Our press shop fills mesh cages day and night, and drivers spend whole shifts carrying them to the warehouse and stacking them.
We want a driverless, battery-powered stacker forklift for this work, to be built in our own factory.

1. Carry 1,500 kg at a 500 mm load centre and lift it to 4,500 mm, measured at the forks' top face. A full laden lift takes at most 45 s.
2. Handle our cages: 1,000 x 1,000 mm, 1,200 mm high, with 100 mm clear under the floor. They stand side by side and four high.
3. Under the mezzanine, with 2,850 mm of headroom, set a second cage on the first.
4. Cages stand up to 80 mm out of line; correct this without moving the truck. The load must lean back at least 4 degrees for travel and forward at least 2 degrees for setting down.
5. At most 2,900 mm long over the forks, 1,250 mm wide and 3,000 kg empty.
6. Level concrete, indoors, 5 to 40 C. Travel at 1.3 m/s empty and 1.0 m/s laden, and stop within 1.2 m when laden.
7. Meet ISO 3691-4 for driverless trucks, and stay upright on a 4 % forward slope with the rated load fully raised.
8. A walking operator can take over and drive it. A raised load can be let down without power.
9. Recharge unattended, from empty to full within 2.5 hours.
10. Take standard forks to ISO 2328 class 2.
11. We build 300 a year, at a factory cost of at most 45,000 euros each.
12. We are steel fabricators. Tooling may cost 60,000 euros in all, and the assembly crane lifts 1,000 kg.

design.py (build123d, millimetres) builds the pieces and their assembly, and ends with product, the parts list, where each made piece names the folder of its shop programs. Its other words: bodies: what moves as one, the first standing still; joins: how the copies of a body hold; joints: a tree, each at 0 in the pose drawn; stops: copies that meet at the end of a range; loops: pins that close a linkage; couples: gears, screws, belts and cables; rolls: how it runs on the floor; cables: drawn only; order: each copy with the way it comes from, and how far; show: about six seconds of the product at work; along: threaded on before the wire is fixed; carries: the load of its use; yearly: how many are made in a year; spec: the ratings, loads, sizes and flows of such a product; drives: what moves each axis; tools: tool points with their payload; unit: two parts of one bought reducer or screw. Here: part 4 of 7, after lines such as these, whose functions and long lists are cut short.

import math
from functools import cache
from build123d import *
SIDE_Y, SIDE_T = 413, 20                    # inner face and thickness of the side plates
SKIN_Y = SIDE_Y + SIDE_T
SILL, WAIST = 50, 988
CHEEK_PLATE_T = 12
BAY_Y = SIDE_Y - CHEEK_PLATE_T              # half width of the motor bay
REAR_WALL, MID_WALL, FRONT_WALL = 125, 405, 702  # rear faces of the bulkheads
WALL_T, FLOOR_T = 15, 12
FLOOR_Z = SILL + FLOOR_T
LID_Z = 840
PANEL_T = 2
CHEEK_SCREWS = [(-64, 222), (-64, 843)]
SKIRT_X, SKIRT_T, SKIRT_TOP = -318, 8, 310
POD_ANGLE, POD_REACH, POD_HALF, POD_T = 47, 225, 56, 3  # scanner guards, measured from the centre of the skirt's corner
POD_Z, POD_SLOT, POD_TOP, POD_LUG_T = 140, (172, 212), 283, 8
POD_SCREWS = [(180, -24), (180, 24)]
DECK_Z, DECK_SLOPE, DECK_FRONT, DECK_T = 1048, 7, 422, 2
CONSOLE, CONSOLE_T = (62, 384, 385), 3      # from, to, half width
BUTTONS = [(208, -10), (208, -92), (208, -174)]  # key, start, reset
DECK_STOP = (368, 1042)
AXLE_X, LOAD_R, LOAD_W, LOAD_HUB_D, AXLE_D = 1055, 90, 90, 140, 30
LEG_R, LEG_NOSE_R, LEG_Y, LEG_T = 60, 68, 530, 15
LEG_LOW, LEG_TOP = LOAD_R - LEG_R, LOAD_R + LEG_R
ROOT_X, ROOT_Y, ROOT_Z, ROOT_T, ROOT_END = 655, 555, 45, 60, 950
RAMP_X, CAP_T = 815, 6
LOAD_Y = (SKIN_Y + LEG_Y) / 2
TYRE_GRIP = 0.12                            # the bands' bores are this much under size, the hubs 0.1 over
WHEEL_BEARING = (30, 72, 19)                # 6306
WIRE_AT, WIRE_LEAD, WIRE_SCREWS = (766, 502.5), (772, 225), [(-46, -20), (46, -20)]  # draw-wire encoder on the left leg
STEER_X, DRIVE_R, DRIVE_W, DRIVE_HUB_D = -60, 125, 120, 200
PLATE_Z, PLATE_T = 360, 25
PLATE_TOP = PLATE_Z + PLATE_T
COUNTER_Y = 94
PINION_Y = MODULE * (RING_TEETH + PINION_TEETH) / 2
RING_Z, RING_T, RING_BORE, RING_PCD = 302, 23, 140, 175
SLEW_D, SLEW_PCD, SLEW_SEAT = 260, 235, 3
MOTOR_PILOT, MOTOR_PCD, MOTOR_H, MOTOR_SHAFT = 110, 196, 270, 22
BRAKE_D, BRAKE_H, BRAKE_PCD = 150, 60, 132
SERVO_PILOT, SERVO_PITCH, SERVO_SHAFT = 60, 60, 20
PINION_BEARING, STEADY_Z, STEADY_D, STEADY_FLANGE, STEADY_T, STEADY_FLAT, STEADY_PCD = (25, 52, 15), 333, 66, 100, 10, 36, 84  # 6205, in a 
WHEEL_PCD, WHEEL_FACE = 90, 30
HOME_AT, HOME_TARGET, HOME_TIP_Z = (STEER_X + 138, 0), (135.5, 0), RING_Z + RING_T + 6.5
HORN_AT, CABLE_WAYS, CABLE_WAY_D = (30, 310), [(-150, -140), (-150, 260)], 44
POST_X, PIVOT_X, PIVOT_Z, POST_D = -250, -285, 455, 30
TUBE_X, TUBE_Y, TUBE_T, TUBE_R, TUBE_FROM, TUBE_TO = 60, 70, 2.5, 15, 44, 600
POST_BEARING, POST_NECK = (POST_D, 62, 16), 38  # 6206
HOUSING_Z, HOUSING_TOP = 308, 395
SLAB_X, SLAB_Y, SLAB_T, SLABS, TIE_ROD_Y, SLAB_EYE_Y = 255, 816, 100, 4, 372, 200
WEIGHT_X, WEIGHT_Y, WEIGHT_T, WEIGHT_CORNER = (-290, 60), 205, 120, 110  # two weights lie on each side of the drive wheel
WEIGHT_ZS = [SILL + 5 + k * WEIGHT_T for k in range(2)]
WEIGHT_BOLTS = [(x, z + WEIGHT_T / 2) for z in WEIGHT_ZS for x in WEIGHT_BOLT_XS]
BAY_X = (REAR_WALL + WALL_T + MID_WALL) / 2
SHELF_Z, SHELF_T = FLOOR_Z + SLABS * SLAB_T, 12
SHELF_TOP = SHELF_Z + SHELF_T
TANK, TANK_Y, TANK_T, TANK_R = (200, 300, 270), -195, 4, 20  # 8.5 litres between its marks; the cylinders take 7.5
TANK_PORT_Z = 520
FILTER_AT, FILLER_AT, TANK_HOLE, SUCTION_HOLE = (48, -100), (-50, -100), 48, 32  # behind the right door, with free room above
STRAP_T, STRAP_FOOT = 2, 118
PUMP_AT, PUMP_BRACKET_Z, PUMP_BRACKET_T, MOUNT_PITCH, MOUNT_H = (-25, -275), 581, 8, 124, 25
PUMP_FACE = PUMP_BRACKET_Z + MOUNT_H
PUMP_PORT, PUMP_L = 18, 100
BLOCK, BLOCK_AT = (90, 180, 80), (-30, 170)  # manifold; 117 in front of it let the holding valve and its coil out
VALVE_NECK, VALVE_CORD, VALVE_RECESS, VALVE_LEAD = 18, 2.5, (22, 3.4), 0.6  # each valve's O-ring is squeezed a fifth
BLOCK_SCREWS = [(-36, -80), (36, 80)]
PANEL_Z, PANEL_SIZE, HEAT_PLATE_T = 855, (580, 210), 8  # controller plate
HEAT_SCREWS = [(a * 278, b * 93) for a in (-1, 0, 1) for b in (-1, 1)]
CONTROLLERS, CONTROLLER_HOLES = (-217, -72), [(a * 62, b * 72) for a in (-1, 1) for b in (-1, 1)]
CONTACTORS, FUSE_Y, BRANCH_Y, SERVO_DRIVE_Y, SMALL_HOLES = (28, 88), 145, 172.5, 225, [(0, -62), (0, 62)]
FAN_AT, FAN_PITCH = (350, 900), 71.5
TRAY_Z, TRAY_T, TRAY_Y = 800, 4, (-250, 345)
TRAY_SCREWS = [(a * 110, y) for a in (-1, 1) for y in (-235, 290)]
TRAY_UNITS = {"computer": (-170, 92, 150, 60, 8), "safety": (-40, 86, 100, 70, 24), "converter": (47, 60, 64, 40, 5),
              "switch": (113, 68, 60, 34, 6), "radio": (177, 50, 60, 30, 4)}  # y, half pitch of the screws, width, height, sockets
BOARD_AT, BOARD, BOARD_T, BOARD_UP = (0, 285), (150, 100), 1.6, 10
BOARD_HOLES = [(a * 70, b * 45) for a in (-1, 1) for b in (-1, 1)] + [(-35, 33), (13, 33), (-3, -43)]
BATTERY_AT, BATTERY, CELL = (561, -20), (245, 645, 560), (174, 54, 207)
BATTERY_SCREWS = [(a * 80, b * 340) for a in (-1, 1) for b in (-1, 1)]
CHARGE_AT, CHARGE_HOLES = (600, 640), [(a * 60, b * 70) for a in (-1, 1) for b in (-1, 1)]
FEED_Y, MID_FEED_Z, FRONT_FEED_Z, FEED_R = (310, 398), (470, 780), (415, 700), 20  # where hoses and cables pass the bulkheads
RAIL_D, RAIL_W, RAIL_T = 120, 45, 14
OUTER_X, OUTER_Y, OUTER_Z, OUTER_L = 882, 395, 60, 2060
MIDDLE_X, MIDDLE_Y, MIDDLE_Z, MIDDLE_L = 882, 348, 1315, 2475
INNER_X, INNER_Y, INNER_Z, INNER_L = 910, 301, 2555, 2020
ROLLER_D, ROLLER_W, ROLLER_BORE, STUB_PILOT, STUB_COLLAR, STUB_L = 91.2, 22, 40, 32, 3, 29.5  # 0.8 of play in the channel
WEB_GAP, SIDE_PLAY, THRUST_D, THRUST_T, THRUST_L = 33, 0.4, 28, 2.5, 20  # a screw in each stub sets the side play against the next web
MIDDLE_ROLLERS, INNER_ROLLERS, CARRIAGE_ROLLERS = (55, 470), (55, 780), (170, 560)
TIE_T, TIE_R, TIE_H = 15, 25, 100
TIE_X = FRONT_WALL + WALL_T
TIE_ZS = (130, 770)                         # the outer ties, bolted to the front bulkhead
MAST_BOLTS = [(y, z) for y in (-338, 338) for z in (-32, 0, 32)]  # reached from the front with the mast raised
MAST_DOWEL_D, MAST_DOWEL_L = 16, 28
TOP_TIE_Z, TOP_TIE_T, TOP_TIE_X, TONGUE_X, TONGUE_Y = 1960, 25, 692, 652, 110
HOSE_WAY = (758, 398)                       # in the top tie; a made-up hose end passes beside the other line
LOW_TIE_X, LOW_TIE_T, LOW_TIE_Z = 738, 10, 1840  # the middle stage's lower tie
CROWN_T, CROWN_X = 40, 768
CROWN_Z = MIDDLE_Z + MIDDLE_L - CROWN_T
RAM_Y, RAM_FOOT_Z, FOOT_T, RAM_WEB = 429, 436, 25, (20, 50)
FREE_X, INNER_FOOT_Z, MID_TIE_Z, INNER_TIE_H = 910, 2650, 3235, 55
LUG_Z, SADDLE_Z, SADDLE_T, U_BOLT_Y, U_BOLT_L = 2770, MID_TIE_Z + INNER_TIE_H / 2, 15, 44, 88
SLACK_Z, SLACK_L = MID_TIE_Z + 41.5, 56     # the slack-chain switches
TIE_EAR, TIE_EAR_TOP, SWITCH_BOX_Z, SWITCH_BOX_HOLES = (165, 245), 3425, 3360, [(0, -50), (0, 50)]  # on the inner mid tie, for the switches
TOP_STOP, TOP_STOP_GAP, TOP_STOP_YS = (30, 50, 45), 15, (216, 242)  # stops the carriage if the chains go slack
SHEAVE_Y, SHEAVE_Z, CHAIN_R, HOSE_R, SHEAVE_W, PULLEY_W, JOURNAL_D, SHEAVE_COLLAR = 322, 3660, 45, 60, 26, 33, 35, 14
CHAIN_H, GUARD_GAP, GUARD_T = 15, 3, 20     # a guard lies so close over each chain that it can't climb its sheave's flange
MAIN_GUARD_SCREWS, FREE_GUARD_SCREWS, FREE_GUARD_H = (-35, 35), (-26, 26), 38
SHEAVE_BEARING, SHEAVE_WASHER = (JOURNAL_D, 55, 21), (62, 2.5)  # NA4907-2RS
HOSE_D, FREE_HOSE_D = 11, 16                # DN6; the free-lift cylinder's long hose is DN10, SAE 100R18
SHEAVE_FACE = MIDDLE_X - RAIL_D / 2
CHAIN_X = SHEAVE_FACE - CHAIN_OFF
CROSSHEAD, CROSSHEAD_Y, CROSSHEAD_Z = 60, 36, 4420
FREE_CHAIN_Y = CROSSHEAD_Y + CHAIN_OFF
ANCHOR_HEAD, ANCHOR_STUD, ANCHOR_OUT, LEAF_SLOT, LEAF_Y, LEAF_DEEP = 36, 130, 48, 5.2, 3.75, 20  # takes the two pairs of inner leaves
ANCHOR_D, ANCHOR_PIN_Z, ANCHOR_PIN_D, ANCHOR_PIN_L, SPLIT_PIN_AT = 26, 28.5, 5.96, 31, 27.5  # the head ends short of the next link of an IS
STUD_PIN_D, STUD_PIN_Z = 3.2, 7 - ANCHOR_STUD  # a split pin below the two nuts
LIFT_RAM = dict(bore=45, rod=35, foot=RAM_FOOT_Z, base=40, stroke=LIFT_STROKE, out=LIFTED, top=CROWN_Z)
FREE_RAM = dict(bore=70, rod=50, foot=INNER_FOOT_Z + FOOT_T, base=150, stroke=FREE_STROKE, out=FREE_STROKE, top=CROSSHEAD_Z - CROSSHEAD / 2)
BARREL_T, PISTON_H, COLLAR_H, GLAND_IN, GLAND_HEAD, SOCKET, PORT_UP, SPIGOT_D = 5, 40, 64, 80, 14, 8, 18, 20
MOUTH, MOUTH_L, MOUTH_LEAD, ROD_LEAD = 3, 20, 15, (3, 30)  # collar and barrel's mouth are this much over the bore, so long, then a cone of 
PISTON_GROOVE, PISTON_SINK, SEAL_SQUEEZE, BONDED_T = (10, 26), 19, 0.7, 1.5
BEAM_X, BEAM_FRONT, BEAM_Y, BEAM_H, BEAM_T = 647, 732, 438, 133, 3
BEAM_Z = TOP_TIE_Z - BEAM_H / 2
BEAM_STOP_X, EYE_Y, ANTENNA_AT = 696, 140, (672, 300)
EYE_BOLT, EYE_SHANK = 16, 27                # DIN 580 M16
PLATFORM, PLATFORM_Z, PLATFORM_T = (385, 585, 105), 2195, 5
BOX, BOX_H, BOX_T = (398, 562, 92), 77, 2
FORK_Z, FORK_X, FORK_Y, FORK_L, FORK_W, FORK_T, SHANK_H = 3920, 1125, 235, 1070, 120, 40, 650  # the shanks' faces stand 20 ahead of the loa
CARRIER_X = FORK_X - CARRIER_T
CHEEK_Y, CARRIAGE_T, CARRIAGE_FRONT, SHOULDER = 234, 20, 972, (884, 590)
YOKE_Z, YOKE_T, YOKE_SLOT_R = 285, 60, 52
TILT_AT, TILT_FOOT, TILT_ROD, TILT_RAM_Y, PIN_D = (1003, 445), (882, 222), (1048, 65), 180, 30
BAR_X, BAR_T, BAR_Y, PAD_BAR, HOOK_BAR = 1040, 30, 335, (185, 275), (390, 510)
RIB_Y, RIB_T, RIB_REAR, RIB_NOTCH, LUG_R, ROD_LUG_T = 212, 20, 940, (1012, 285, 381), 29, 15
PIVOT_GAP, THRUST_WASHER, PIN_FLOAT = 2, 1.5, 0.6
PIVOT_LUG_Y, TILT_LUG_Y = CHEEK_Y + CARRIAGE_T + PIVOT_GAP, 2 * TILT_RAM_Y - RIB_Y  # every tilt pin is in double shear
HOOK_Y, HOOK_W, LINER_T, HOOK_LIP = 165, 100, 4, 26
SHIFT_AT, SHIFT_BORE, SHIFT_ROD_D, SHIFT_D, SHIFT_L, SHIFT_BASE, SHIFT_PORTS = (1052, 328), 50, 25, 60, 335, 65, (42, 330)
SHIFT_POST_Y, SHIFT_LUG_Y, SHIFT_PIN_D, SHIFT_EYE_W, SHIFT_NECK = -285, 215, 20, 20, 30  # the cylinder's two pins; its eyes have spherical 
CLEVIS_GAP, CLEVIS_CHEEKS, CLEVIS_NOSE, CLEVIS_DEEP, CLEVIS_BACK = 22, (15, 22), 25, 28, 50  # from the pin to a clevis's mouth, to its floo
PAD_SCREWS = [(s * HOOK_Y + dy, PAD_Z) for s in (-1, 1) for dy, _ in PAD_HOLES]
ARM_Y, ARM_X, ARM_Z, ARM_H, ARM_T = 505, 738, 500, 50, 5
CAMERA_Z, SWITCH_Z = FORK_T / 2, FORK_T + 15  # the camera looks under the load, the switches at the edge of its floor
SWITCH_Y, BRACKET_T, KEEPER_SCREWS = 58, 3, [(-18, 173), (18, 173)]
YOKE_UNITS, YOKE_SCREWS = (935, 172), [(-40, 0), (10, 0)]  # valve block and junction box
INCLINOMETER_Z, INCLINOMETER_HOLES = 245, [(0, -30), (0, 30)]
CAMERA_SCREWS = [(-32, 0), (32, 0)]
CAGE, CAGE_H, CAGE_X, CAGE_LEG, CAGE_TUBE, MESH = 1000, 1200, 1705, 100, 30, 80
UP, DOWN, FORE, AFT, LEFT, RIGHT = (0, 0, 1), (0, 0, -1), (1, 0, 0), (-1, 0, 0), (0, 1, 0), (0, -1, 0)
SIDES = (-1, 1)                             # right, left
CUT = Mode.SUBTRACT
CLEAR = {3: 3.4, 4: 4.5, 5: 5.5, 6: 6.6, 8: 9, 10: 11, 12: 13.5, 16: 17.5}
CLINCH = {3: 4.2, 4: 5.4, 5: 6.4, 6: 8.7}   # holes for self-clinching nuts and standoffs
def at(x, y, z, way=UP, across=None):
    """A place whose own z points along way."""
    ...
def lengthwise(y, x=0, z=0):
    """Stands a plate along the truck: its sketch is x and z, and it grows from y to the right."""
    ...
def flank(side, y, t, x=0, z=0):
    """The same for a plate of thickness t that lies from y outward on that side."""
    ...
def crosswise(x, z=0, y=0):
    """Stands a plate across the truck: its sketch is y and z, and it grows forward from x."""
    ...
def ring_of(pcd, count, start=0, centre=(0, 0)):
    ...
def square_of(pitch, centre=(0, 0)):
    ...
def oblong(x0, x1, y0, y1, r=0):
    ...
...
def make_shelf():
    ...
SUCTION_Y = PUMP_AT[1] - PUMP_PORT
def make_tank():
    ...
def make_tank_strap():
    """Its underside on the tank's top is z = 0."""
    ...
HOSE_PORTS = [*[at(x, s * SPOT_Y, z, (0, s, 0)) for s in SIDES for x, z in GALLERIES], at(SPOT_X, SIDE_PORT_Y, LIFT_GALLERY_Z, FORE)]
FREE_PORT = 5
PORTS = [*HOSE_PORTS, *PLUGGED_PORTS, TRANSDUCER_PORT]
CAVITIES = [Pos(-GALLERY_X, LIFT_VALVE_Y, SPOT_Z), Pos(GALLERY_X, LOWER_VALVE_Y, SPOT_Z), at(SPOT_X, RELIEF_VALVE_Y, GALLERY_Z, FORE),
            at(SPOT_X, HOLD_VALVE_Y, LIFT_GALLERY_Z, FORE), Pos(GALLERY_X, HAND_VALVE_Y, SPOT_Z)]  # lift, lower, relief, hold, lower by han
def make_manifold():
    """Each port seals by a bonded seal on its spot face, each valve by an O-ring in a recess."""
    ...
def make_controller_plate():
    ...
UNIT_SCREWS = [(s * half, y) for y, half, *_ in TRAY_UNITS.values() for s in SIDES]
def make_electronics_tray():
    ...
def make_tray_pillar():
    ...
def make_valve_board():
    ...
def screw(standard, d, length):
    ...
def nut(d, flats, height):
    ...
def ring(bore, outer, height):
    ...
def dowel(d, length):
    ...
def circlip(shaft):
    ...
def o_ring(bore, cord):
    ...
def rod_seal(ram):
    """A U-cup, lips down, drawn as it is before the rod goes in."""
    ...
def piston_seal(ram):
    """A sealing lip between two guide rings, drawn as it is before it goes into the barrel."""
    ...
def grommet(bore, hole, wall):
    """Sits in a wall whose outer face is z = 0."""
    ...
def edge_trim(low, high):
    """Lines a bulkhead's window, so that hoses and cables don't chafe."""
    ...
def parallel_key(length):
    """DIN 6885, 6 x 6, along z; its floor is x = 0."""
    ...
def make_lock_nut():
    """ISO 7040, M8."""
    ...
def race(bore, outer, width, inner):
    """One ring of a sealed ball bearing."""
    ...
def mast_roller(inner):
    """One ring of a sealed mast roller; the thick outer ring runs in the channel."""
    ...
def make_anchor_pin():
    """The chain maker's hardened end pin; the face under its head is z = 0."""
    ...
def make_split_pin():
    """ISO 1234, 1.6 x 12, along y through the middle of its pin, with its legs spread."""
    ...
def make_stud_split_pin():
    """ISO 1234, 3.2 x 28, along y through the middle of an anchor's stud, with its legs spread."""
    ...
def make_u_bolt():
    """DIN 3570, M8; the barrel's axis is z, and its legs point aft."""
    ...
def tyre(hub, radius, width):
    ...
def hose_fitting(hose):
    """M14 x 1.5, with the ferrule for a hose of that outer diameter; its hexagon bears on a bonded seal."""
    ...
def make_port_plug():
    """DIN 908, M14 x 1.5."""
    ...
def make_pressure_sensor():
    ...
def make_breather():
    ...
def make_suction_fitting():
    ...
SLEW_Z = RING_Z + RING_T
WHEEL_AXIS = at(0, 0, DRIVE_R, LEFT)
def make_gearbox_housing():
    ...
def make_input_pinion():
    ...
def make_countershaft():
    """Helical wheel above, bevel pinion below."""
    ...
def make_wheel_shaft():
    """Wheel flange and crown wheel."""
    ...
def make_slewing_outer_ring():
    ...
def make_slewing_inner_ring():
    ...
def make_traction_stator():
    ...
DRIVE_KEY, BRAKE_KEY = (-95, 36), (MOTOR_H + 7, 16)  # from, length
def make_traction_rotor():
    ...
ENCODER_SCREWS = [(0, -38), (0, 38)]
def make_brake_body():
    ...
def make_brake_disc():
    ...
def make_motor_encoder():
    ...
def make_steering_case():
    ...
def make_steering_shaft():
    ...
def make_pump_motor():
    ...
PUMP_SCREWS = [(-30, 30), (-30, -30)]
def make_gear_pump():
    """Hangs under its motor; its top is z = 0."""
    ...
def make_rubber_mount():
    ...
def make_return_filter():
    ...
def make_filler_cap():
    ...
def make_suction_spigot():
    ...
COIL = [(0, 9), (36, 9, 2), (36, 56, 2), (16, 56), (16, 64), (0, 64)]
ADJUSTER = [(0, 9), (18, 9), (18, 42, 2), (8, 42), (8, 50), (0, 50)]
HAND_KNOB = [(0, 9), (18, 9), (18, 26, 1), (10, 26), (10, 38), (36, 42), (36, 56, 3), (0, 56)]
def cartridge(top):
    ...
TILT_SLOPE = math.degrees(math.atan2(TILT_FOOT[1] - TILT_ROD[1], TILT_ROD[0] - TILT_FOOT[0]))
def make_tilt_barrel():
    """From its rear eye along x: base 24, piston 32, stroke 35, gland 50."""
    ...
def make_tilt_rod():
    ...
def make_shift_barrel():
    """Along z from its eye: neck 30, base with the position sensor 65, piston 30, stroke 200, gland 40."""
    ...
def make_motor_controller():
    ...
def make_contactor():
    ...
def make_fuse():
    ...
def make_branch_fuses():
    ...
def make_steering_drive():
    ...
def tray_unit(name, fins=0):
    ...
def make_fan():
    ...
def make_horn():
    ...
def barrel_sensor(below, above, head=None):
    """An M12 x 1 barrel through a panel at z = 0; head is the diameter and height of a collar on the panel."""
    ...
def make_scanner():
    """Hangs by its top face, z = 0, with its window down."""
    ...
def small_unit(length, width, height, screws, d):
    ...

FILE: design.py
def make_fold_switch():
    """An M8 x 1 barrel; its sensing face is z = 0."""
    with BuildPart() as part:
        boss(8, -22, 0)
    return part.part


def make_slack_switch():
    """An M12 x 1 barrel; the tip of its sprung plunger is z = 0. A taut chain holds the plunger in, a slack one is pushed aside."""
    with BuildPart() as part:
        spun([(0, 0), (8, 0, 1.5), (8, -5), (12, -5), (12, -SLACK_L), (0, -SLACK_L)])
    return part.part


def make_depth_camera():
    with BuildPart() as part:
        block(-48, 48, -15, 15, 0, 28, 12)
        holes([(-30, 0), (0, 0), (30, 0)], 12, 26.5, 28)
        holes(CAMERA_SCREWS, 4, 0, 9)
        boss(12, -12, 0)
    return part.part


def make_tip_sensor():
    with BuildPart() as part:
        block(-32, -2, -GROOVE_W / 2 + 0.05, GROOVE_W / 2 - 0.05, 0, GROOVE_DEEP - 0.5)
    return part.part


def make_wire_encoder():
    with BuildPart() as part:
        block(-52, 52, -40, 0, 0, 4, 5)
        block(-40, 40, -44, 16, 0, 84, 8)
        boss(14, 84, 100)
        holes(WIRE_SCREWS, CLEAR[6], 0, 4)
    return part.part


def make_lifting_eye():
    with BuildPart() as part:
        spun([(0, -EYE_SHANK), (EYE_BOLT, -EYE_SHANK, 1), (EYE_BOLT, 0), (35, 0), (35, 7), (19, 14), (0, 14)])
        with Locations(at(0, 0, 33, FORE)):
            Torus(24.5, 7)
    return part.part


def make_charging_plate():
    with BuildPart() as part:
        block(-75, 75, -90, 90, 0, 14, 8)
        for y in (-32, 32):
            block(-60, 60, y - 18, y + 18, 14, 18, 4)
        holes(CHARGE_HOLES, 6, 0, 11)
        block(-60, 60, -5, 5, 14, 18, 2)  # pilot contact
        rounds([(0, -15), (0, 15)], 12, -16, 0)
        rounds([(18, 0)], 6, -10, 0)
    return part.part


def make_battery_case():
    x, y, z = BATTERY[0] / 2, BATTERY[1] / 2, BATTERY[2]
    with BuildPart() as part:
        block(-x, x, -y, y, 0, z, 6)
        block(-x + 20, x - 20, -y - 32, y + 32, 0, 10, 8)
        block(12 - x, x - 12, 12 - y, y - 12, 120, z, mode=CUT)
        block(-CELL[0] / 2 - 0.2, CELL[0] / 2 + 0.2, CELL_YS[0] - CELL[1] / 2 - 0.2, CELL_YS[-1] + CELL[1] / 2 + 0.2, 12, z, mode=CUT)
        block(-85.2, 85.2, MANAGER_Y - 55.2, MANAGER_Y + 55.2, 12, z, mode=CUT)
        holes(BATTERY_SCREWS, CLEAR[10], 0, 10)
        for s in SIDES:
            extrude(lengthwise(s * (y - 6) + 6, 0, z) * oblong(-40, 40, -10, 50, 12), amount=12, dir=RIGHT)
            boss(30, -7, 7, CUT, at(0, s * (y - 6), z + 24, LEFT))
    return part.part


def make_battery_cover():
    x, y, z = BATTERY[0] / 2, BATTERY[1] / 2 - 12, BATTERY[2]
    with BuildPart() as part:
        block(-x, x, -y, y, z, z + 4)
        block(-30, 30, 40, 150, z + 4, z + 30, 4)  # 350 A plug, charging socket and signal socket
    return part.part


CELL_PITCH, MANAGER_Y = CELL[1] + 2, 230
CELL_YS = [(k - 3.5) * CELL_PITCH - 70 for k in range(8)]


def make_cell():
    with BuildPart() as part:
        block(-CELL[0] / 2, CELL[0] / 2, -CELL[1] / 2, CELL[1] / 2, 0, CELL[2], 3)
        rounds([(-60, 0), (60, 0)], 16, CELL[2], CELL[2] + 4)
    return part.part


def make_cell_link():
    with BuildPart() as part:
        block(-11, 11, -CELL_PITCH / 2 - 11, CELL_PITCH / 2 + 11, 0, 3, 4)
    return part.part


def make_battery_manager():
    with BuildPart() as part:
        block(-85, 85, -55, 55, 0, 120, 5)
        rounds([(-60, 0), (60, 0)], 16, 120, 132)
    return part.part

def make_cage():
    """The load: a stacking cage of tube and wire mesh."""
    half, t, floor, rim = CAGE / 2, CAGE_TUBE, CAGE_LEG, CAGE_H - 80

    def mesh(width, height):
        columns, rows = round(width / MESH), round(height / MESH)
        gap = Wire.make_rect(width / columns - 6, height / rows - 6)
        return Face(Wire.make_rect(width, height), [Pos((i + 0.5) * width / columns - width / 2, (j + 0.5) * height / rows - height / 2) * gap for i in range(columns) for j in range(rows)])

    with BuildPart() as part:
        for x, y in square_of(CAGE):
            block(x - t / 2, x + t / 2, y - t / 2, y + t / 2, 0, CAGE_H)
        for z in (floor, rim - t):
            extrude(Pos(0, 0, z) * Face(oblong(-half - 13, half + 13, -half - 13, half + 13).wire(), [oblong(13 - half, half - 13, 13 - half, half - 13).wire()]), amount=t, dir=UP)
        for x in (-CAGE / 4, CAGE / 4):
            block(x - 13, x + 13, -half, half, floor, floor + 14)
        add([Rot(0, 0, 90 * k) * crosswise(half - 3, (floor + rim) / 2) * Solid.extrude(mesh(CAGE - t, rim - floor - 2 * t), (0, 0, 6)) for k in range(4)])
        add(Pos(0, 0, floor + 12) * Solid.extrude(mesh(CAGE - 26, CAGE - 26), (0, 0, 6)))
    return part.part


# ---------------------------------------------------------------- Where the pieces stand
def each(piece, places):
    return [place * piece for place in places]


def grid(points, z=0, on=Location(), way=UP):
    return [on * at(x, y, z, way) for x, y in points]


def outward(x, y, z, on=Location(), sign=1):
    """A place on each side of the truck, its z pointing away from the middle, or toward it."""
    return [on * at(x, s * y, z, (0, s * sign, 0)) for s in SIDES]


def on_flanks(points, y):
    return [at(x, s * y, z, (0, s, 0)) for s in SIDES for x, z in points]


def flanks(y, t, x=0, z=0, on=Location()):
    return [on * flank(s, y, t, x, z) for s in SIDES]


def handed(x, y, z, t):
    """A plate of thickness t that is turned over for the right side."""
    return [at(x, -y, z + t, DOWN), Pos(x, y, z)]


def shifted(places, z, way=UP):
    return [place * at(0, 0, z, way) for place in places]


def cap(d, length):
    return screw("ISO4762", d, length)


def button(d, length):
    return screw("ISO7380", d, length)


BAY, TOP_OF_TANK = Pos(BAY_X, 0, 0), Pos(BAY_X, TANK_Y, SHELF_Z + TANK[2])
MANIFOLD, TRAY, HEAT_PLATE = BAY * Pos(*BLOCK_AT, SHELF_TOP), Pos(BAY_X, 0, TRAY_Z + TRAY_T), at(REAR_WALL, 0, PANEL_Z, AFT)
TRAY_AT = {name: TRAY * Pos(0, y, 0) for name, (y, *_) in TRAY_UNITS.items()}
PANEL_AT = {y: HEAT_PLATE * Pos(y, 0, HEAT_PLATE_T) for y in (*CONTROLLERS, *CONTACTORS, FUSE_Y, BRANCH_Y, SERVO_DRIVE_Y)}
FANS = [crosswise(REAR_WALL + WALL_T, FAN_AT[1], s * FAN_AT[0]) for s in SIDES]
PUMP, PACK = Pos(*PUMP_AT, PUMP_FACE), Pos(*BATTERY_AT, FLOOR_Z)
SUCTION = at(BAY_X - TANK[0] / 2, SUCTION_Y, TANK_PORT_Z, AFT)
PUMP_PORTS = [at(PUMP_AT[0] + 40, PUMP_AT[1] + s * PUMP_PORT, TANK_PORT_Z, FORE) for s in SIDES]
TIE_RODS = [(0, s * TIE_ROD_Y) for s in SIDES]
MOTOR, SERVO, WHEEL = STEER * Pos(0, 0, PLATE_TOP), Pos(STEER_X, PINION_Y, 0), STEER * WHEEL_AXIS
BRAKE = MOTOR * Pos(0, 0, MOTOR_H)
LOAD_WHEELS = outward(AXLE_X, LOAD_Y - LOAD_W / 2, LOAD_R)
WHEEL_SEATS = [wheel * Pos(0, 0, z) for wheel in LOAD_WHEELS for z in (0, LOAD_W - WHEEL_BEARING[2])]
POST = Pos(POST_X, 0, 0)
POST_SEATS = [POST * Pos(0, 0, z) for z in (HOUSING_Z, HOUSING_TOP - POST_BEARING[2])]
FOLD_SWITCHES = outward(FOLD_SWITCH[0], TUBE_Y / 2 - 1, FOLD_SWITCH[1], TILLER)
FASCIA = DECK * Pos(0, 0, CONSOLE_T)
CONTROLS = grid(BUTTONS, on=FASCIA)
STOPS = outward(DECK_STOP[0], SKIN_Y, DECK_STOP[1]) + outward(BEAM_STOP_X, BEAM_Y, BEAM_Z)
LIFT_RAMS, FREE_RAMS = [Pos(MIDDLE_X, s * RAM_Y, 0) * Rot(0, 0, 15 * s) for s in SIDES], [Pos(FREE_X, 0, 0)]
RAMS = [(ram, place) for ram, places in ((LIFT_RAM, LIFT_RAMS), (FREE_RAM, FREE_RAMS)) for place in places]
RAM_PORTS = [place * Pos(0, 0, ram["foot"]) * ram_port(ram) for ram, place in RAMS]
OIL_PORTS = [MANIFOLD * place for place in PORTS] + PUMP_PORTS[1:] + RAM_PORTS  # each has a bonded seal
ON_MANIFOLD, ON_PUMP, ON_RAMS = (shifted(places, BONDED_T) for places in (OIL_PORTS[:len(PORTS)], PUMP_PORTS, RAM_PORTS))
VALVES = [MANIFOLD * place for place in CAVITIES]
RAM_VENTS = [place * Pos(0, 0, seat_z(ram)) * ram_vent(ram) for ram, place in RAMS]
STUBS = [place for x, y, foot, heights in ((OUTER_X, MIDDLE_Y, MIDDLE_Z, MIDDLE_ROLLERS), (MIDDLE_X, INNER_Y, INNER_Z, INNER_ROLLERS), (INNER_X, CHEEK_Y + CARRIAGE_T, FORK_Z, CARRIAGE_ROLLERS))
         for z in heights for place in outward(x, y, foot + z)]
JOURNALS = [at(SHEAVE_FACE, s * SHEAVE_Y, SHEAVE_Z, AFT) for s in SIDES] + outward(FREE_X, CROSSHEAD_Y, CROSSHEAD_Z)
ANCHOR_SEATS = [(Pos(x, s * y, z + t) * Rot(0, 0, turn), t) for x, y, z, t, turn in (
    (CHAIN_X, SHEAVE_Y + CHAIN_R, TOP_TIE_Z, TOP_TIE_T, 90), (CHAIN_X, SHEAVE_Y - CHAIN_R, INNER_FOOT_Z, FOOT_T, 90),
    (FREE_X - CHAIN_R, FREE_CHAIN_Y, LUG_Z, FOOT_T, 0), (FREE_X + CHAIN_R, FREE_CHAIN_Y, FORK_Z + YOKE_Z, YOKE_T, 0)) for s in SIDES]
ANCHORS = [seat * Pos(0, 0, ANCHOR_STUD - ANCHOR_OUT - t) for seat, t in ANCHOR_SEATS]
ANCHOR_NUTS = [seat * at(0, 0, -t, DOWN) for seat, t in ANCHOR_SEATS]
FREE_GUARD = Pos(FREE_X, 0, CROSSHEAD_Z + CROSSHEAD / 2)
MID_TIE_X = INNER_X - RAIL_D / 2 - TIE_T
SLACK_SWITCHES = [at(FREE_X - CHAIN_R - CHAIN_H / 2, s * FREE_CHAIN_Y, SLACK_Z, FORE) for s in SIDES]
SWITCH_BOX = at(MID_TIE_X, sum(TIE_EAR) / 2, SWITCH_BOX_Z, AFT)
ANCHOR_PINS = [anchor * at(0, -ANCHOR_D / 2, ANCHOR_PIN_Z, RIGHT, AFT) for anchor in ANCHORS]
TILT_RAMS = [CARRIAGE * Pos(TILT_FOOT[0], s * TILT_RAM_Y, TILT_FOOT[1]) * Rot(0, TILT_SLOPE, 0) for s in SIDES]
TILT_PINS = outward(TILT_AT[0], RIB_Y - PIN_FLOAT, TILT_AT[1], CARRIAGE, -1) + outward(TILT_FOOT[0], TILT_LUG_Y - PIN_FLOAT, TILT_FOOT[1], CARRIAGE, -1)
ROD_PINS = outward(TILT_ROD[0], RIB_Y + RIB_T + PIN_FLOAT, TILT_ROD[1], CARRIAGE)
INCLINOMETER = CARRIAGE * at(BAR_X, 0, INCLINOMETER_Z, AFT, UP)
HOOKS = [CARRIAGE * Pos(BAR_X + BAR_T / 2, s * HOOK_Y, HOOK_BAR[1]) for s in SIDES]
SHIFT_RAM = CARRIAGE * at(SHIFT_AT[0], SHIFT_POST_Y, SHIFT_AT[1], LEFT)
SHIFT_PINS = [CARRIAGE * crosswise(SHIFT_AT[0] + CLEVIS_GAP / 2 + cheek, SHIFT_AT[1], y) for y, cheek in zip((SHIFT_POST_Y, SHIFT_LUG_Y), CLEVIS_CHEEKS)]
FORKS = [CARRIAGE * lengthwise(s * FORK_Y + FORK_W / 2, FORK_X) for s in SIDES]
YOKE_TOPS = [CARRIAGE * Pos(YOKE_UNITS[0], s * YOKE_UNITS[1], YOKE_Z + YOKE_T) for s in SIDES]
BRACKET = CARRIAGE * crosswise(FORK_X + BRACKET_T)
SWITCHES = grid([(s * SWITCH_Y, SWITCH_Z) for s in SIDES], on=BRACKET)
WIRE_BOX = Pos(*WIRE_AT, ROOT_Z + ROOT_T)
CHARGER = at(CHARGE_AT[0], SKIN_Y + PANEL_T, CHARGE_AT[1], LEFT)
BEAM = crosswise(BEAM_X, BEAM_Z)
ANTENNAS = grid([(ANTENNA_AT[0], s * ANTENNA_AT[1]) for s in SIDES], TOP_TIE_Z)
BOX_FLOOR = PLATFORM_Z + PLATFORM_T
BOX_TOP = BOX_FLOOR + BOX_H
LAMP = at(BOX[0], 0, BOX_TOP - BOX_H / 2, AFT)
SCANNER_TOP = POD_TOP - POD_T - POD_LUG_T
PAD_SEATS = [CARRIAGE * at(CARRIER_X - PAD_T + PAD_SINK, y, z, AFT) for y, z in PAD_SCREWS]
NUT_16, WASHER_6, NIPPLE_CONE = 14.8, 1.6, 2.4

if __name__ == "__main__":
    lift_seats, free_seats = shifted(LIFT_RAMS, seat_z(LIFT_RAM)), shifted(FREE_RAMS, seat_z(FREE_RAM))
    lift_pistons, free_pistons = shifted(LIFT_RAMS, piston_z(LIFT_RAM)), shifted(FREE_RAMS, piston_z(FREE_RAM))
    assembly = Compound(children=[
        *each(make_side_plate(), flanks(SIDE_Y, SIDE_T)),  # Side plate
        *each(make_cheek_plate(), flanks(BAY_Y, CHEEK_PLATE_T)),  # Cheek plate
        crosswise(REAR_WALL) * make_rear_bulkhead(),  # Rear bulkhead-1
        crosswise(MID_WALL) * make_mid_bulkhead(),  # Mid bulkhead-1
        crosswise(FRONT_WALL) * make_front_bulkhead(),  # Front bulkhead-1
        Pos(MID_WALL + WALL_T, 0, LID_Z) * make_lid_ledge(),  # Lid ledge-1
        Pos(0, 0, SILL) * make_floor(),  # Floor-1
        Pos(0, 0, PLATE_Z) * make_drive_plate(),  # Drive plate-1
        DECK * Pos(0, 0, -DECK_T - FLOOR_T) * make_hood_rail(),  # Hood rail-1
        at(*PUMP_AT, PUMP_BRACKET_Z, DOWN) * make_pump_bracket(),  # Pump bracket-1
        crosswise(SKIRT_X) * make_skirt(),  # Skirt-1
        *each(make_leg_root(), handed(0, 0, ROOT_Z, ROOT_T)),  # Leg root
        *each(make_leg_plate(), flanks(LEG_Y, LEG_T)),  # Leg plate
        *each(make_leg_cap(), [Pos(0, s * LOAD_Y, LEG_TOP - CAP_T) for s in SIDES]),  # Leg cap
        *each(make_scanner_tray(), shifted(PODS, POD_Z)),  # Scanner tray
        *each(make_scanner_lug(), shifted(PODS, SCANNER_TOP)),  # Scanner lug
        *each(make_scanner(), [pod * Pos(POD_SCREWS[0][0], 0, SCANNER_TOP) for pod in PODS]),  # Safety scanner
        *each(make_scanner_cap(), shifted(PODS, POD_TOP, DOWN)),  # Scanner cap
        *each(button(6, 20), [place for pod in PODS for place in grid(POD_SCREWS, POD_TOP, pod)]),  # Scanner screw

        *each(edge_trim(*MID_FEED_Z), [crosswise(MID_WALL, y=s * sum(FEED_Y) / 2) for s in SIDES]),  # Mid trim
        *each(edge_trim(*FRONT_FEED_Z), [crosswise(FRONT_WALL, y=s * sum(FEED_Y) / 2) for s in SIDES]),  # Front trim
        *each(make_ballast_slab(), [BAY * Pos(0, 0, FLOOR_Z + k * SLAB_T) for k in range(SLABS)]),  # Ballast slab
        BAY * Pos(0, 0, SHELF_Z) * make_shelf(),  # Shelf-1
        *each(screw("ROD", 16, 465), grid(TIE_RODS, SHELF_TOP + 22, BAY)),  # Ballast rod
        *each(nut(16, 24, NUT_16), grid(TIE_RODS, SHELF_TOP, BAY) + grid(TIE_RODS, SILL, BAY, DOWN)),  # Ballast nut
        *each(make_rear_weight(), [place for z in WEIGHT_ZS for place in handed(0, 0, z, WEIGHT_T)]),  # Rear weight
        *each(cap(16, 40), on_flanks(WEIGHT_BOLTS, SIDE_Y)),  # Weight bolt
        Pos(BAY_X, TANK_Y, SHELF_Z) * make_tank(),  # Tank-1
        TOP_OF_TANK * make_tank_strap(),  # Tank strap-1
        *each(cap(6, 12), grid([(s * STRAP_FOOT, TANK_Y) for s in SIDES], SHELF_TOP + STRAP_T, BAY)),  # Strap screw
        *each(grommet(39, TANK_HOLE, TANK_T), grid([FILTER_AT, FILLER_AT], on=TOP_OF_TANK)),  # Tank grommet
        TOP_OF_TANK * Pos(*FILTER_AT, 2) * make_return_filter(),  # Return filter-1
        TOP_OF_TANK * Pos(*FILLER_AT, 2) * make_filler_cap(),  # Filler cap-1
        SUCTION * grommet(24, SUCTION_HOLE, TANK_T),  # Suction grommet-1
        SUCTION * Pos(0, 0, 2) * make_suction_spigot(),  # Suction strainer-1
        MANIFOLD * make_manifold(),  # Manifold-1
        *each(cap(8, 90), grid(BLOCK_SCREWS, BLOCK[2], MANIFOLD)),  # Manifold screw
        VALVES[0] * Rot(0, 0, 90) * cartridge(COIL),  # Lift valve-1
        VALVES[1] * Rot(0, 0, 180) * cartridge(COIL),  # Lowering valve-1
        VALVES[2] * cartridge(ADJUSTER),  # Relief valve-1
        VALVES[3] * cartridge(COIL),  # Holding valve-1
        VALVES[4] * cartridge(HAND_KNOB),  # Hand valve-1
        *each(o_ring(VALVE_NECK, VALVE_CORD), shifted(VALVES, -VALVE_RECESS[1] / 2)),  # Valve O-ring
        *each(ring(14.7, 22, BONDED_T), OIL_PORTS),  # Port seal
        *each(make_port_plug(), ON_MANIFOLD[len(HOSE_PORTS):-1]),  # Port plug
        ON_MANIFOLD[-1] * make_pressure_sensor(),  # Pressure sensor-1
        *each(hose_fitting(HOSE_D), [ON_MANIFOLD[k] for k in range(len(HOSE_PORTS)) if k != FREE_PORT] + ON_PUMP[1:]),  # Hose fitting
        ON_MANIFOLD[FREE_PORT] * hose_fitting(FREE_HOSE_D),  # Free hose fitting-1
        *each(make_rubber_mount(), grid(square_of(MOUNT_PITCH, PUMP_AT), PUMP_BRACKET_Z)),  # Rubber mount
        PUMP * Rot(0, 0, 90) * make_pump_motor(),  # Pump motor-1
        *each(make_lock_nut(), grid(square_of(MOUNT_PITCH), 12, PUMP)),  # Mount nut
        PUMP * make_gear_pump(),  # Gear pump-1
        *each(cap(8, 110), grid(PUMP_SCREWS, -PUMP_L, PUMP, DOWN)),  # Pump screw
        PUMP_PORTS[0] * ring(22.7, 30, BONDED_T),  # Suction seal-1
        ON_PUMP[0] * make_suction_fitting(),  # Suction fitting-1

        HEAT_PLATE * make_controller_plate(),  # Controller plate-1
        *each(cap(6, 20), grid(HEAT_SCREWS, HEAT_PLATE_T, HEAT_PLATE)),  # Plate screw
        *each(make_motor_controller(), [PANEL_AT[y] for y in CONTROLLERS]),  # Motor controller
        *each(make_contactor(), [PANEL_AT[y] for y in CONTACTORS]),  # Contactor
        PANEL_AT[FUSE_Y] * make_fuse(),  # Main fuse-1
        PANEL_AT[BRANCH_Y] * make_branch_fuses(),  # Branch fuses-1
        PANEL_AT[SERVO_DRIVE_Y] * make_steering_drive(),  # Steering drive-1
        *each(cap(5, 12), [place for y, on in PANEL_AT.items() for place in grid(CONTROLLER_HOLES if y in CONTROLLERS else SMALL_HOLES, 6, on)]),  # Controller screw
        *each(make_fan(), FANS),  # Fan
        *each(cap(4, 35), [place for fan in FANS for place in grid(square_of(FAN_PITCH), 25, fan)]),  # Fan screw
        *each(screw("ISO4026", 6, 20), grid(TRAY_SCREWS, SHELF_TOP + 10, BAY) + on_flanks(CHEEK_SCREWS, SIDE_Y + 10)),  # Pillar stud
        *each(make_tray_pillar(), grid(TRAY_SCREWS, SHELF_TOP, BAY)),  # Tray pillar
        BAY * Pos(0, 0, TRAY_Z) * make_electronics_tray(),  # Electronics tray-1
        *each(cap(6, 12), grid(TRAY_SCREWS, on=TRAY)),  # Tray screw
        TRAY_AT["computer"] * tray_unit("computer", 11),  # Navigation computer-1
        TRAY_AT["safety"] * tray_unit("safety"),  # Safety controller-1
        TRAY_AT["converter"] * tray_unit("converter", 3),  # Converter-1
        TRAY_AT["switch"] * tray_unit("switch"),  # Network switch-1
        TRAY_AT["radio"] * tray_unit("radio"),  # Wireless client-1
        *each(cap(4, 8), grid(UNIT_SCREWS, 4, TRAY)),  # Unit screw
        *each(ring(3, CLINCH[3], BOARD_UP), grid(BOARD_HOLES, -TRAY_T, TRAY * Pos(*BOARD_AT, 0))),  # Board standoff
        TRAY * Pos(*BOARD_AT, BOARD_UP - TRAY_T) * make_valve_board(),  # Valve board-1
        *each(cap(3, 8), grid(BOARD_HOLES, BOARD_UP - TRAY_T + BOARD_T, TRAY * Pos(*BOARD_AT, 0))),  # Board screw
        PACK * make_battery_case(),  # Battery case-1
        PACK * make_battery_cover(),  # Battery cover-1
        *each(make_cell(), [PACK * Pos(0, y, 12) for y in CELL_YS]),  # Cell
        *each(make_cell_link(), [PACK * Pos(60 * (-1) ** k, y + CELL_PITCH / 2, 16 + CELL[2]) for k, y in enumerate(CELL_YS[:-1])]),  # Cell link
        PACK * Pos(0, MANAGER_Y, 12) * make_battery_manager(),  # Battery manager-1
        *each(cap(10, 20), grid(BATTERY_SCREWS, 10, PACK)),  # Battery screw

        STEER * make_gearbox_housing(),  # Gearbox housing-1
        STEER * make_input_pinion(),  # Input pinion-1
        STEER * Pos(0, COUNTER_Y, 0) * make_countershaft(),  # Countershaft-1
        *each(ring(25, 47, 15), [STEER * Pos(0, COUNTER_Y, z) for z in (205, 240)]),  # Countershaft bearing
        WHEEL * make_wheel_shaft(),  # Wheel shaft-1
        *each(ring(40, 68, 19), [WHEEL * Pos(0, 0, z) for z in (53, 125)]),  # Wheel shaft bearing
        WHEEL * make_drive_hub(),  # Drive hub-1
        WHEEL * Pos(0, 0, -DRIVE_W / 2) * tyre(DRIVE_HUB_D - TYRE_GRIP, DRIVE_R, DRIVE_W),  # Drive tyre-1
        *each(cap(12, 35), grid(ring_of(WHEEL_PCD, 5), WHEEL_FACE - HUB_WEB, WHEEL, DOWN)),  # Wheel bolt
        STEER * Pos(0, 0, RING_Z) * make_ring_gear(),  # Ring gear-1
        STEER * make_slewing_inner_ring(),  # Slewing inner ring-1
        STEER * make_slewing_outer_ring(),  # Slewing outer ring-1
        *each(cap(8, 60), grid(ring_of(RING_PCD, 6), PLATE_Z - 11, STEER)),  # Ring screw
        *each(cap(8, 40), grid(ring_of(SLEW_PCD, 8, 22.5), on=MOTOR)),  # Slewing screw
        MOTOR * make_traction_stator(),  # Traction stator-1
        MOTOR * make_traction_rotor(),  # Traction rotor-1
        MOTOR * Pos(MOTOR_SHAFT / 2 - 3.5, 0, DRIVE_KEY[0]) * parallel_key(DRIVE_KEY[1]),  # Drive key-1
        MOTOR * Pos(MOTOR_SHAFT / 2 - 3.5, 0, BRAKE_KEY[0]) * parallel_key(BRAKE_KEY[1]),  # Brake key-1
        *each(cap(8, 30), grid(ring_of(MOTOR_PCD, 4, 45), 14, MOTOR)),  # Motor screw
        BRAKE * make_brake_body(),  # Brake body-1
        BRAKE * make_brake_disc(),  # Brake disc-1
        *each(cap(6, 70), grid(ring_of(BRAKE_PCD, 3, 30), BRAKE_H, BRAKE)),  # Brake screw
        BRAKE * Pos(0, 0, BRAKE_H) * make_motor_encoder(),  # Motor encoder-1
        BRAKE * Pos(0, 0, BRAKE_H + 5) * ring(MOTOR_SHAFT, 36, 8),  # Encoder ring-1
        *each(cap(4, 12), grid(ENCODER_SCREWS, BRAKE_H + 4, BRAKE)),  # Encoder screw
        SERVO * Pos(0, 0, PLATE_TOP) * make_steering_case(),  # Steering motor-1
        SERVO * Pos(0, 0, PLATE_TOP) * make_steering_shaft(),  # Steering shaft-1
        SERVO * Pos(0, 0, STEADY_Z) * make_pinion_housing(),  # Pinion housing-1
        SERVO * Pos(0, 0, STEADY_Z) * race(*PINION_BEARING, False),  # Pinion outer ring-1
        SERVO * Pos(0, 0, STEADY_Z) * race(*PINION_BEARING, True),  # Pinion inner ring-1
        *each(cap(6, 25), grid(STEADY_SCREWS, PLATE_Z - STEADY_T, SERVO, DOWN)),  # Pinion housing screw
        SERVO * Pos(SERVO_SHAFT / 2 - 3.5, 0, PINION_Z + 3) * parallel_key(22),  # Pinion key-1
        SERVO * Pos(0, 0, PINION_Z) * make_steering_pinion(),  # Steering pinion-1
        SERVO * Pos(0, 0, PINION_Z - 2) * ring(6.6, 26, 2),  # Pinion washer-1
        SERVO * at(0, 0, PINION_Z - 2, DOWN) * button(6, 16),  # Pinion screw-1
        *each(cap(6, 25), grid(square_of(SERVO_PITCH), PLATE_TOP + 10, SERVO)),  # Steering screw
        Pos(*HOME_AT, PLATE_TOP) * barrel_sensor(PLATE_TOP - HOME_TIP_Z, 20),  # Home switch-1
        STEER * Pos(*HOME_TARGET, SLEW_Z) * cap(5, 10),  # Home target-1
        Pos(*HOME_AT, PLATE_TOP) * nut(12, 18, 6),  # Home nut-1
        *each(grommet(35, CABLE_WAY_D, PLATE_T), grid(CABLE_WAYS, PLATE_TOP)),  # Plate grommet
        Pos(*HORN_AT, PLATE_TOP) * make_horn(),  # Horn-1
        Pos(*HORN_AT, PLATE_TOP + 3) * cap(8, 16),  # Horn screw-1

        *each(make_load_hub(), LOAD_WHEELS),  # Load hub
        *each(tyre(LOAD_HUB_D - TYRE_GRIP, LOAD_R, LOAD_W), LOAD_WHEELS),  # Load tyre
        *each(race(*WHEEL_BEARING, False), WHEEL_SEATS),  # Wheel outer ring
        *each(race(*WHEEL_BEARING, True), WHEEL_SEATS),  # Wheel inner ring
        *each(make_bearing_spacer(), shifted(LOAD_WHEELS, WHEEL_BEARING[2])),  # Bearing spacer
        *each(ring(AXLE_D + 0.2, 40, 3.4), [wheel * Pos(0, 0, z) for wheel in LOAD_WHEELS for z in (-3.4, LOAD_W)]),  # Wheel shim
        *each(make_load_axle(), outward(AXLE_X, LEG_Y + LEG_T, LOAD_R)),  # Load axle
        *each(circlip(AXLE_D), outward(AXLE_X, LEG_Y + LEG_T - AXLE_GRIP - 0.05, LOAD_R, sign=-1)),  # Axle circlip

        *each(make_outer_rail(), [Pos(OUTER_X, s * OUTER_Y, OUTER_Z) * Rot(0, 0, 90 + 90 * s) for s in SIDES]),  # Outer rail
        *each(make_outer_tie(), [crosswise(TIE_X, z) for z in TIE_ZS]),  # Outer tie
        Pos(0, 0, TOP_TIE_Z) * make_top_tie(),  # Top tie-1
        *each(grommet(35, CABLE_WAY_D, TOP_TIE_T), [Pos(HOSE_WAY[0], s * HOSE_WAY[1], TOP_TIE_Z + TOP_TIE_T) for s in SIDES]),  # Tie grommet
        *each(make_mast_shoe(), handed(MIDDLE_X, OUTER_Y, LEG_TOP, FOOT_T)),  # Mast shoe
        *each(make_ram_foot(), handed(MIDDLE_X, OUTER_Y, RAM_FOOT_Z - FOOT_T, FOOT_T)),  # Ram foot
        *each(make_ram_web(), [Pos(MIDDLE_X, s * (OUTER_Y + RAM_WEB[1] / 2), LEG_TOP + FOOT_T) for s in SIDES]),  # Ram web

        *each(make_ram_guard(), [at(OUTER_X + RAIL_D / 2, -OUTER_Y, LEG_TOP + FOOT_T, AFT, RIGHT), crosswise(OUTER_X + RAIL_D / 2 - 10, LEG_TOP + FOOT_T, OUTER_Y)]),  # Ram guard
        *each(dowel(MAST_DOWEL_D, MAST_DOWEL_L), [crosswise(FRONT_WALL, z) for z in TIE_ZS]),  # Mast dowel
        *each(cap(12, 30), [crosswise(TIE_X + TIE_T, z + dz, y) for z in TIE_ZS for y, dz in MAST_BOLTS]),  # Mast bolt
        Pos(MIDDLE_X, -MIDDLE_Y, MIDDLE_Z) * make_right_middle_rail(),  # Right middle rail-1
        Pos(MIDDLE_X, MIDDLE_Y, MIDDLE_Z) * Rot(0, 0, 180) * make_left_middle_rail(),  # Left middle rail-1
        crosswise(LOW_TIE_X, LOW_TIE_Z) * make_low_tie(),  # Low tie-1
        Pos(0, 0, CROWN_Z) * make_crown(),  # Crown-1
        *each(make_main_guard(), [crosswise(CHAIN_X - GUARD_T / 2, SHEAVE_Z, s * SHEAVE_Y) for s in SIDES]),  # Main guard
        *each(cap(8, 55), [Pos(CHAIN_X, s * SHEAVE_Y + y, CROWN_Z + CROWN_T) for s in SIDES for y in MAIN_GUARD_SCREWS]),  # Main guard screw
        Pos(INNER_X, -INNER_Y, INNER_Z) * make_right_inner_rail(),  # Right inner rail-1
        Pos(INNER_X, INNER_Y, INNER_Z) * Rot(0, 0, 180) * make_left_inner_rail(),  # Left inner rail-1
        crosswise(INNER_X - RAIL_D / 2 - TIE_T, TOP_TIE_FOOT) * make_inner_top_tie(),  # Inner top tie-1
        *each(make_top_stop(), [crosswise(INNER_X - RAIL_D / 2, TOP_STOP_Z, s * sum(TOP_STOP_YS) / 2) for s in SIDES]),  # Top stop
        *each(cap(10, 35), [at(INNER_X - RAIL_D / 2 - TIE_T, y, z, AFT) for y, z in TOP_STOP_SCREWS]),  # Top stop screw
        crosswise(MID_TIE_X, MID_TIE_Z) * make_inner_mid_tie(),  # Inner mid tie-1
        *each(make_slack_switch(), SLACK_SWITCHES),  # Slack switch
        *each(nut(12, 18, 6), [at(MID_TIE_X, s * FREE_CHAIN_Y, SLACK_Z, AFT) for s in SIDES]),  # Slack switch nut
        SWITCH_BOX * small_unit(64, 84, 30, SWITCH_BOX_HOLES, 5),  # Switch box-1
        *each(cap(5, 12), grid(SWITCH_BOX_HOLES, 4, SWITCH_BOX)),  # Switch box screw
        crosswise(INNER_X - RAIL_D / 2 - 20, INNER_FOOT_Z) * make_inner_low_tie(),  # Inner low tie-1
        Pos(0, 0, INNER_FOOT_Z) * make_inner_foot(),  # Inner foot-1
        *each(make_foot_gusset(), flanks(15, 20, INNER_X - RAIL_D / 2, INNER_FOOT_Z)),  # Foot gusset
        *each(make_roller_stub(), STUBS),  # Roller stub
        *each(mast_roller(True), shifted(STUBS, STUB_COLLAR)),  # Roller inner ring
        *each(mast_roller(False), shifted(STUBS, STUB_COLLAR)),  # Mast roller
        *each(circlip(ROLLER_BORE), shifted(STUBS, STUB_COLLAR + ROLLER_W + 0.15)),  # Roller circlip
        *each(make_thrust_screw(), shifted(STUBS, WEB_GAP - SIDE_PLAY - THRUST_T)),  # Thrust screw
        *each(make_main_sheave_stub(), JOURNALS[:2]),  # Main sheave stub
        *each(make_sheave_stub(), JOURNALS[2:]),  # Sheave stub
        *each(make_chain_sheave(), shifted(JOURNALS, SHEAVE_COLLAR)),  # Chain sheave
        *each(ring(45, SHEAVE_BEARING[1], SHEAVE_W - 2 * SHEAVE_RECESS), shifted(JOURNALS, SHEAVE_COLLAR + SHEAVE_RECESS)),  # Sheave outer ring
        *each(ring(JOURNAL_D, 44.8, SHEAVE_BEARING[2]), shifted(JOURNALS, SHEAVE_COLLAR + SHEAVE_WASHER[1])),  # Sheave inner ring
        *each(make_sheave_washer(), shifted(JOURNALS, SHEAVE_COLLAR) + shifted(JOURNALS, SHEAVE_COLLAR + SHEAVE_W - SHEAVE_WASHER[1])),  # Sheave washer
        *each(make_hose_pulley(), shifted(JOURNALS, SHEAVE_COLLAR + SHEAVE_W + 0.3)),  # Hose pulley
        *each(circlip(JOURNAL_D), shifted(JOURNALS, SHEAVE_COLLAR + SHEAVE_W + PULLEY_W + 0.75)),  # Sheave circlip
        *each(make_chain_anchor(), ANCHORS),  # Chain anchor
        *each(make_anchor_pin(), ANCHOR_PINS),  # Anchor pin
        *each(make_split_pin(), shifted(ANCHOR_PINS, -SPLIT_PIN_AT)),  # Split pin
        *each(nut(16, 24, NUT_16), [seat for seat, _ in ANCHOR_SEATS]),  # Anchor lock nut
        *each(nut(16, 24, NUT_16), ANCHOR_NUTS),  # Anchor nut
        *each(nut(16, 24, 8), shifted(ANCHOR_NUTS, NUT_16)),  # Anchor jam nut
        *each(make_stud_split_pin(), shifted(ANCHORS, STUD_PIN_Z)),  # Stud split pin

        *each(make_lift_base(), shifted(LIFT_RAMS, LIFT_RAM["foot"])),  # Lift base
        *each(make_lift_barrel(), shifted(LIFT_RAMS, LIFT_RAM["foot"] + LIFT_RAM["base"] - SOCKET)),  # Lift barrel
        *each(make_lift_collar(), lift_seats),  # Lift collar
        *each(make_lift_gland(), lift_seats),  # Lift gland
        *each(o_ring(LIFT_RAM["bore"] + MOUTH - 4, 2.5), shifted(lift_seats, -33.75)),  # Lift O-ring
        *each(rod_seal(LIFT_RAM), shifted(lift_seats, -15.8)),  # Lift rod seal
        *each(ring(LIFT_RAM["rod"] - SEAL_SQUEEZE, LIFT_RAM["rod"] + 6, 3.4), shifted(lift_seats, 6.1)),  # Lift wiper
        *each(make_lift_piston(), lift_pistons),  # Lift piston
        *each(piston_seal(LIFT_RAM), shifted(lift_pistons, sum(PISTON_GROOVE) / 2)),  # Lift piston seal
        *each(make_lift_rod(), shifted(lift_pistons, PISTON_H - 5)),  # Lift rod
        Pos(FREE_X, 0, FREE_RAM["foot"]) * make_free_base(),  # Free base-1
        Pos(FREE_X, 0, FREE_RAM["foot"] + FREE_RAM["base"] - SOCKET) * make_free_barrel(),  # Free barrel-1
        free_seats[0] * make_free_collar(),  # Free collar-1
        free_seats[0] * make_free_gland(),  # Free gland-1
        free_seats[0] * Pos(0, 0, -33.75) * o_ring(FREE_RAM["bore"] + MOUTH - 4, 2.5),  # Free O-ring-1
        free_seats[0] * Pos(0, 0, -15.8) * rod_seal(FREE_RAM),  # Free rod seal-1
        free_seats[0] * Pos(0, 0, 6.1) * ring(FREE_RAM["rod"] - SEAL_SQUEEZE, FREE_RAM["rod"] + 6, 3.4),  # Free wiper-1
        free_pistons[0] * make_free_piston(),  # Free piston-1
        free_pistons[0] * Pos(0, 0, sum(PISTON_GROOVE) / 2) * piston_seal(FREE_RAM),  # Free piston seal-1
        free_pistons[0] * Pos(0, 0, PISTON_H - 5) * make_free_rod(),  # Free rod-1
        *each(ring(16.7, 24, BONDED_T), shifted(lift_pistons + free_pistons, PISTON_SINK, DOWN)),  # Bonded seal
        *each(cap(16, 40), shifted(lift_pistons + free_pistons, PISTON_SINK - BONDED_T, DOWN)),  # Piston screw
        *each(make_breather(), RAM_VENTS),  # Breather
        *each(cap(16, 65), shifted(LIFT_RAMS, CROWN_Z + CROWN_T)),  # Crown screw
        *each(hose_fitting(HOSE_D), ON_RAMS[:2]),  # Burst valve
        ON_RAMS[2] * hose_fitting(FREE_HOSE_D),  # Free burst valve-1
        *each(screw("ISO4026", 8, 16), outward(MIDDLE_X, RAM_Y + SPIGOT_D / 2 + 15.9, RAM_FOOT_Z - FOOT_T / 2) + [at(FREE_X + SPIGOT_D / 2 + 15.9, 0, INNER_FOOT_Z + FOOT_T / 2, FORE)]),  # Spigot screw
        Pos(0, 0, LUG_Z) * make_barrel_lug(),  # Barrel lug-1
        Pos(0, 0, SADDLE_Z - SADDLE_T / 2) * make_barrel_saddle(),  # Barrel saddle-1
        Pos(FREE_X, 0, SADDLE_Z) * make_u_bolt(),  # U-bolt-1
        *each(make_lock_nut(), [at(MID_TIE_X, s * U_BOLT_Y, SADDLE_Z, AFT) for s in SIDES]),  # U-bolt nut
        Pos(FREE_X, 0, CROSSHEAD_Z) * make_crosshead(),  # Crosshead-1
        Pos(FREE_X, 0, CROSSHEAD_Z + CROSSHEAD / 2) * cap(16, 80),  # Crosshead screw-1
        FREE_GUARD * crosswise(-GUARD_T / 2) * make_free_guard(),  # Free guard-1
        *each(cap(8, 50), grid([(0, y) for y in FREE_GUARD_SCREWS], FREE_GUARD_H, FREE_GUARD)),  # Free guard screw

        *each(make_carriage_cheek(), flanks(CHEEK_Y, CARRIAGE_T, on=CARRIAGE)),  # Carriage cheek
        CARRIAGE * Pos(0, 0, YOKE_Z) * make_carriage_yoke(),  # Carriage yoke-1
        CARRIAGE * crosswise(983, SHANK_H - 50) * make_carriage_bar(),  # Carriage bar-1
        CARRIAGE * crosswise(CARRIAGE_FRONT, ARM_Z) * make_wire_arm(),  # Wire arm-1
        *each(make_tilt_lug(), flanks(TILT_LUG_Y, RIB_T, on=CARRIAGE) + flanks(RIB_Y - RIB_T, RIB_T, on=CARRIAGE)),  # Tilt lug
        *each(make_tilt_barrel(), TILT_RAMS),  # Tilt barrel
        *each(make_tilt_rod(), TILT_RAMS),  # Tilt rod
        *each(make_tilt_rib(), flanks(RIB_Y, RIB_T, on=CARRIAGE)),  # Tilt rib
        *each(make_pivot_lug(), flanks(PIVOT_LUG_Y, RIB_T, on=CARRIAGE)),  # Pivot lug
        *each(make_rod_lug(), flanks(TILT_LUG_Y - ROD_LUG_T, ROD_LUG_T, on=CARRIAGE)),  # Rod lug
        *each(ring(PIN_D + 0.04, PIN_D + 4.04, CARRIAGE_T), outward(TILT_AT[0], CHEEK_Y, TILT_AT[1], CARRIAGE)),  # Tilt bush
        *each(ring(PIN_D + 0.2, 54, THRUST_WASHER), [place for y in (CHEEK_Y, PIVOT_LUG_Y) for place in outward(TILT_AT[0], y - (PIVOT_GAP + THRUST_WASHER) / 2, TILT_AT[1], CARRIAGE)]),  # Thrust washer
        *each(make_tilt_pin(), TILT_PINS),  # Tilt pin
        *each(make_rod_pin(), ROD_PINS),  # Rod pin
        *each(circlip(PIN_D), shifted(TILT_PINS, -PIN_GRIP - 0.05, DOWN) + shifted(ROD_PINS, -ROD_PIN_GRIP - 0.05, DOWN)),  # Pin circlip
        CARRIAGE * crosswise(BAR_X) * make_tilt_bar(),  # Tilt bar-1
        CARRIAGE * crosswise(BAR_X) * make_pad_bar(),  # Pad bar-1
        INCLINOMETER * small_unit(40, 46, 22, INCLINOMETER_HOLES, 4),  # Inclinometer-1
        *each(cap(4, 12), grid(INCLINOMETER_HOLES, 4, INCLINOMETER)),  # Inclinometer screw
        CARRIAGE * Pos(SHIFT_AT[0], SHIFT_POST_Y, SHIFT_AT[1]) * make_shift_post(),  # Shift post-1
        SHIFT_RAM * make_shift_barrel(),  # Shift barrel-1
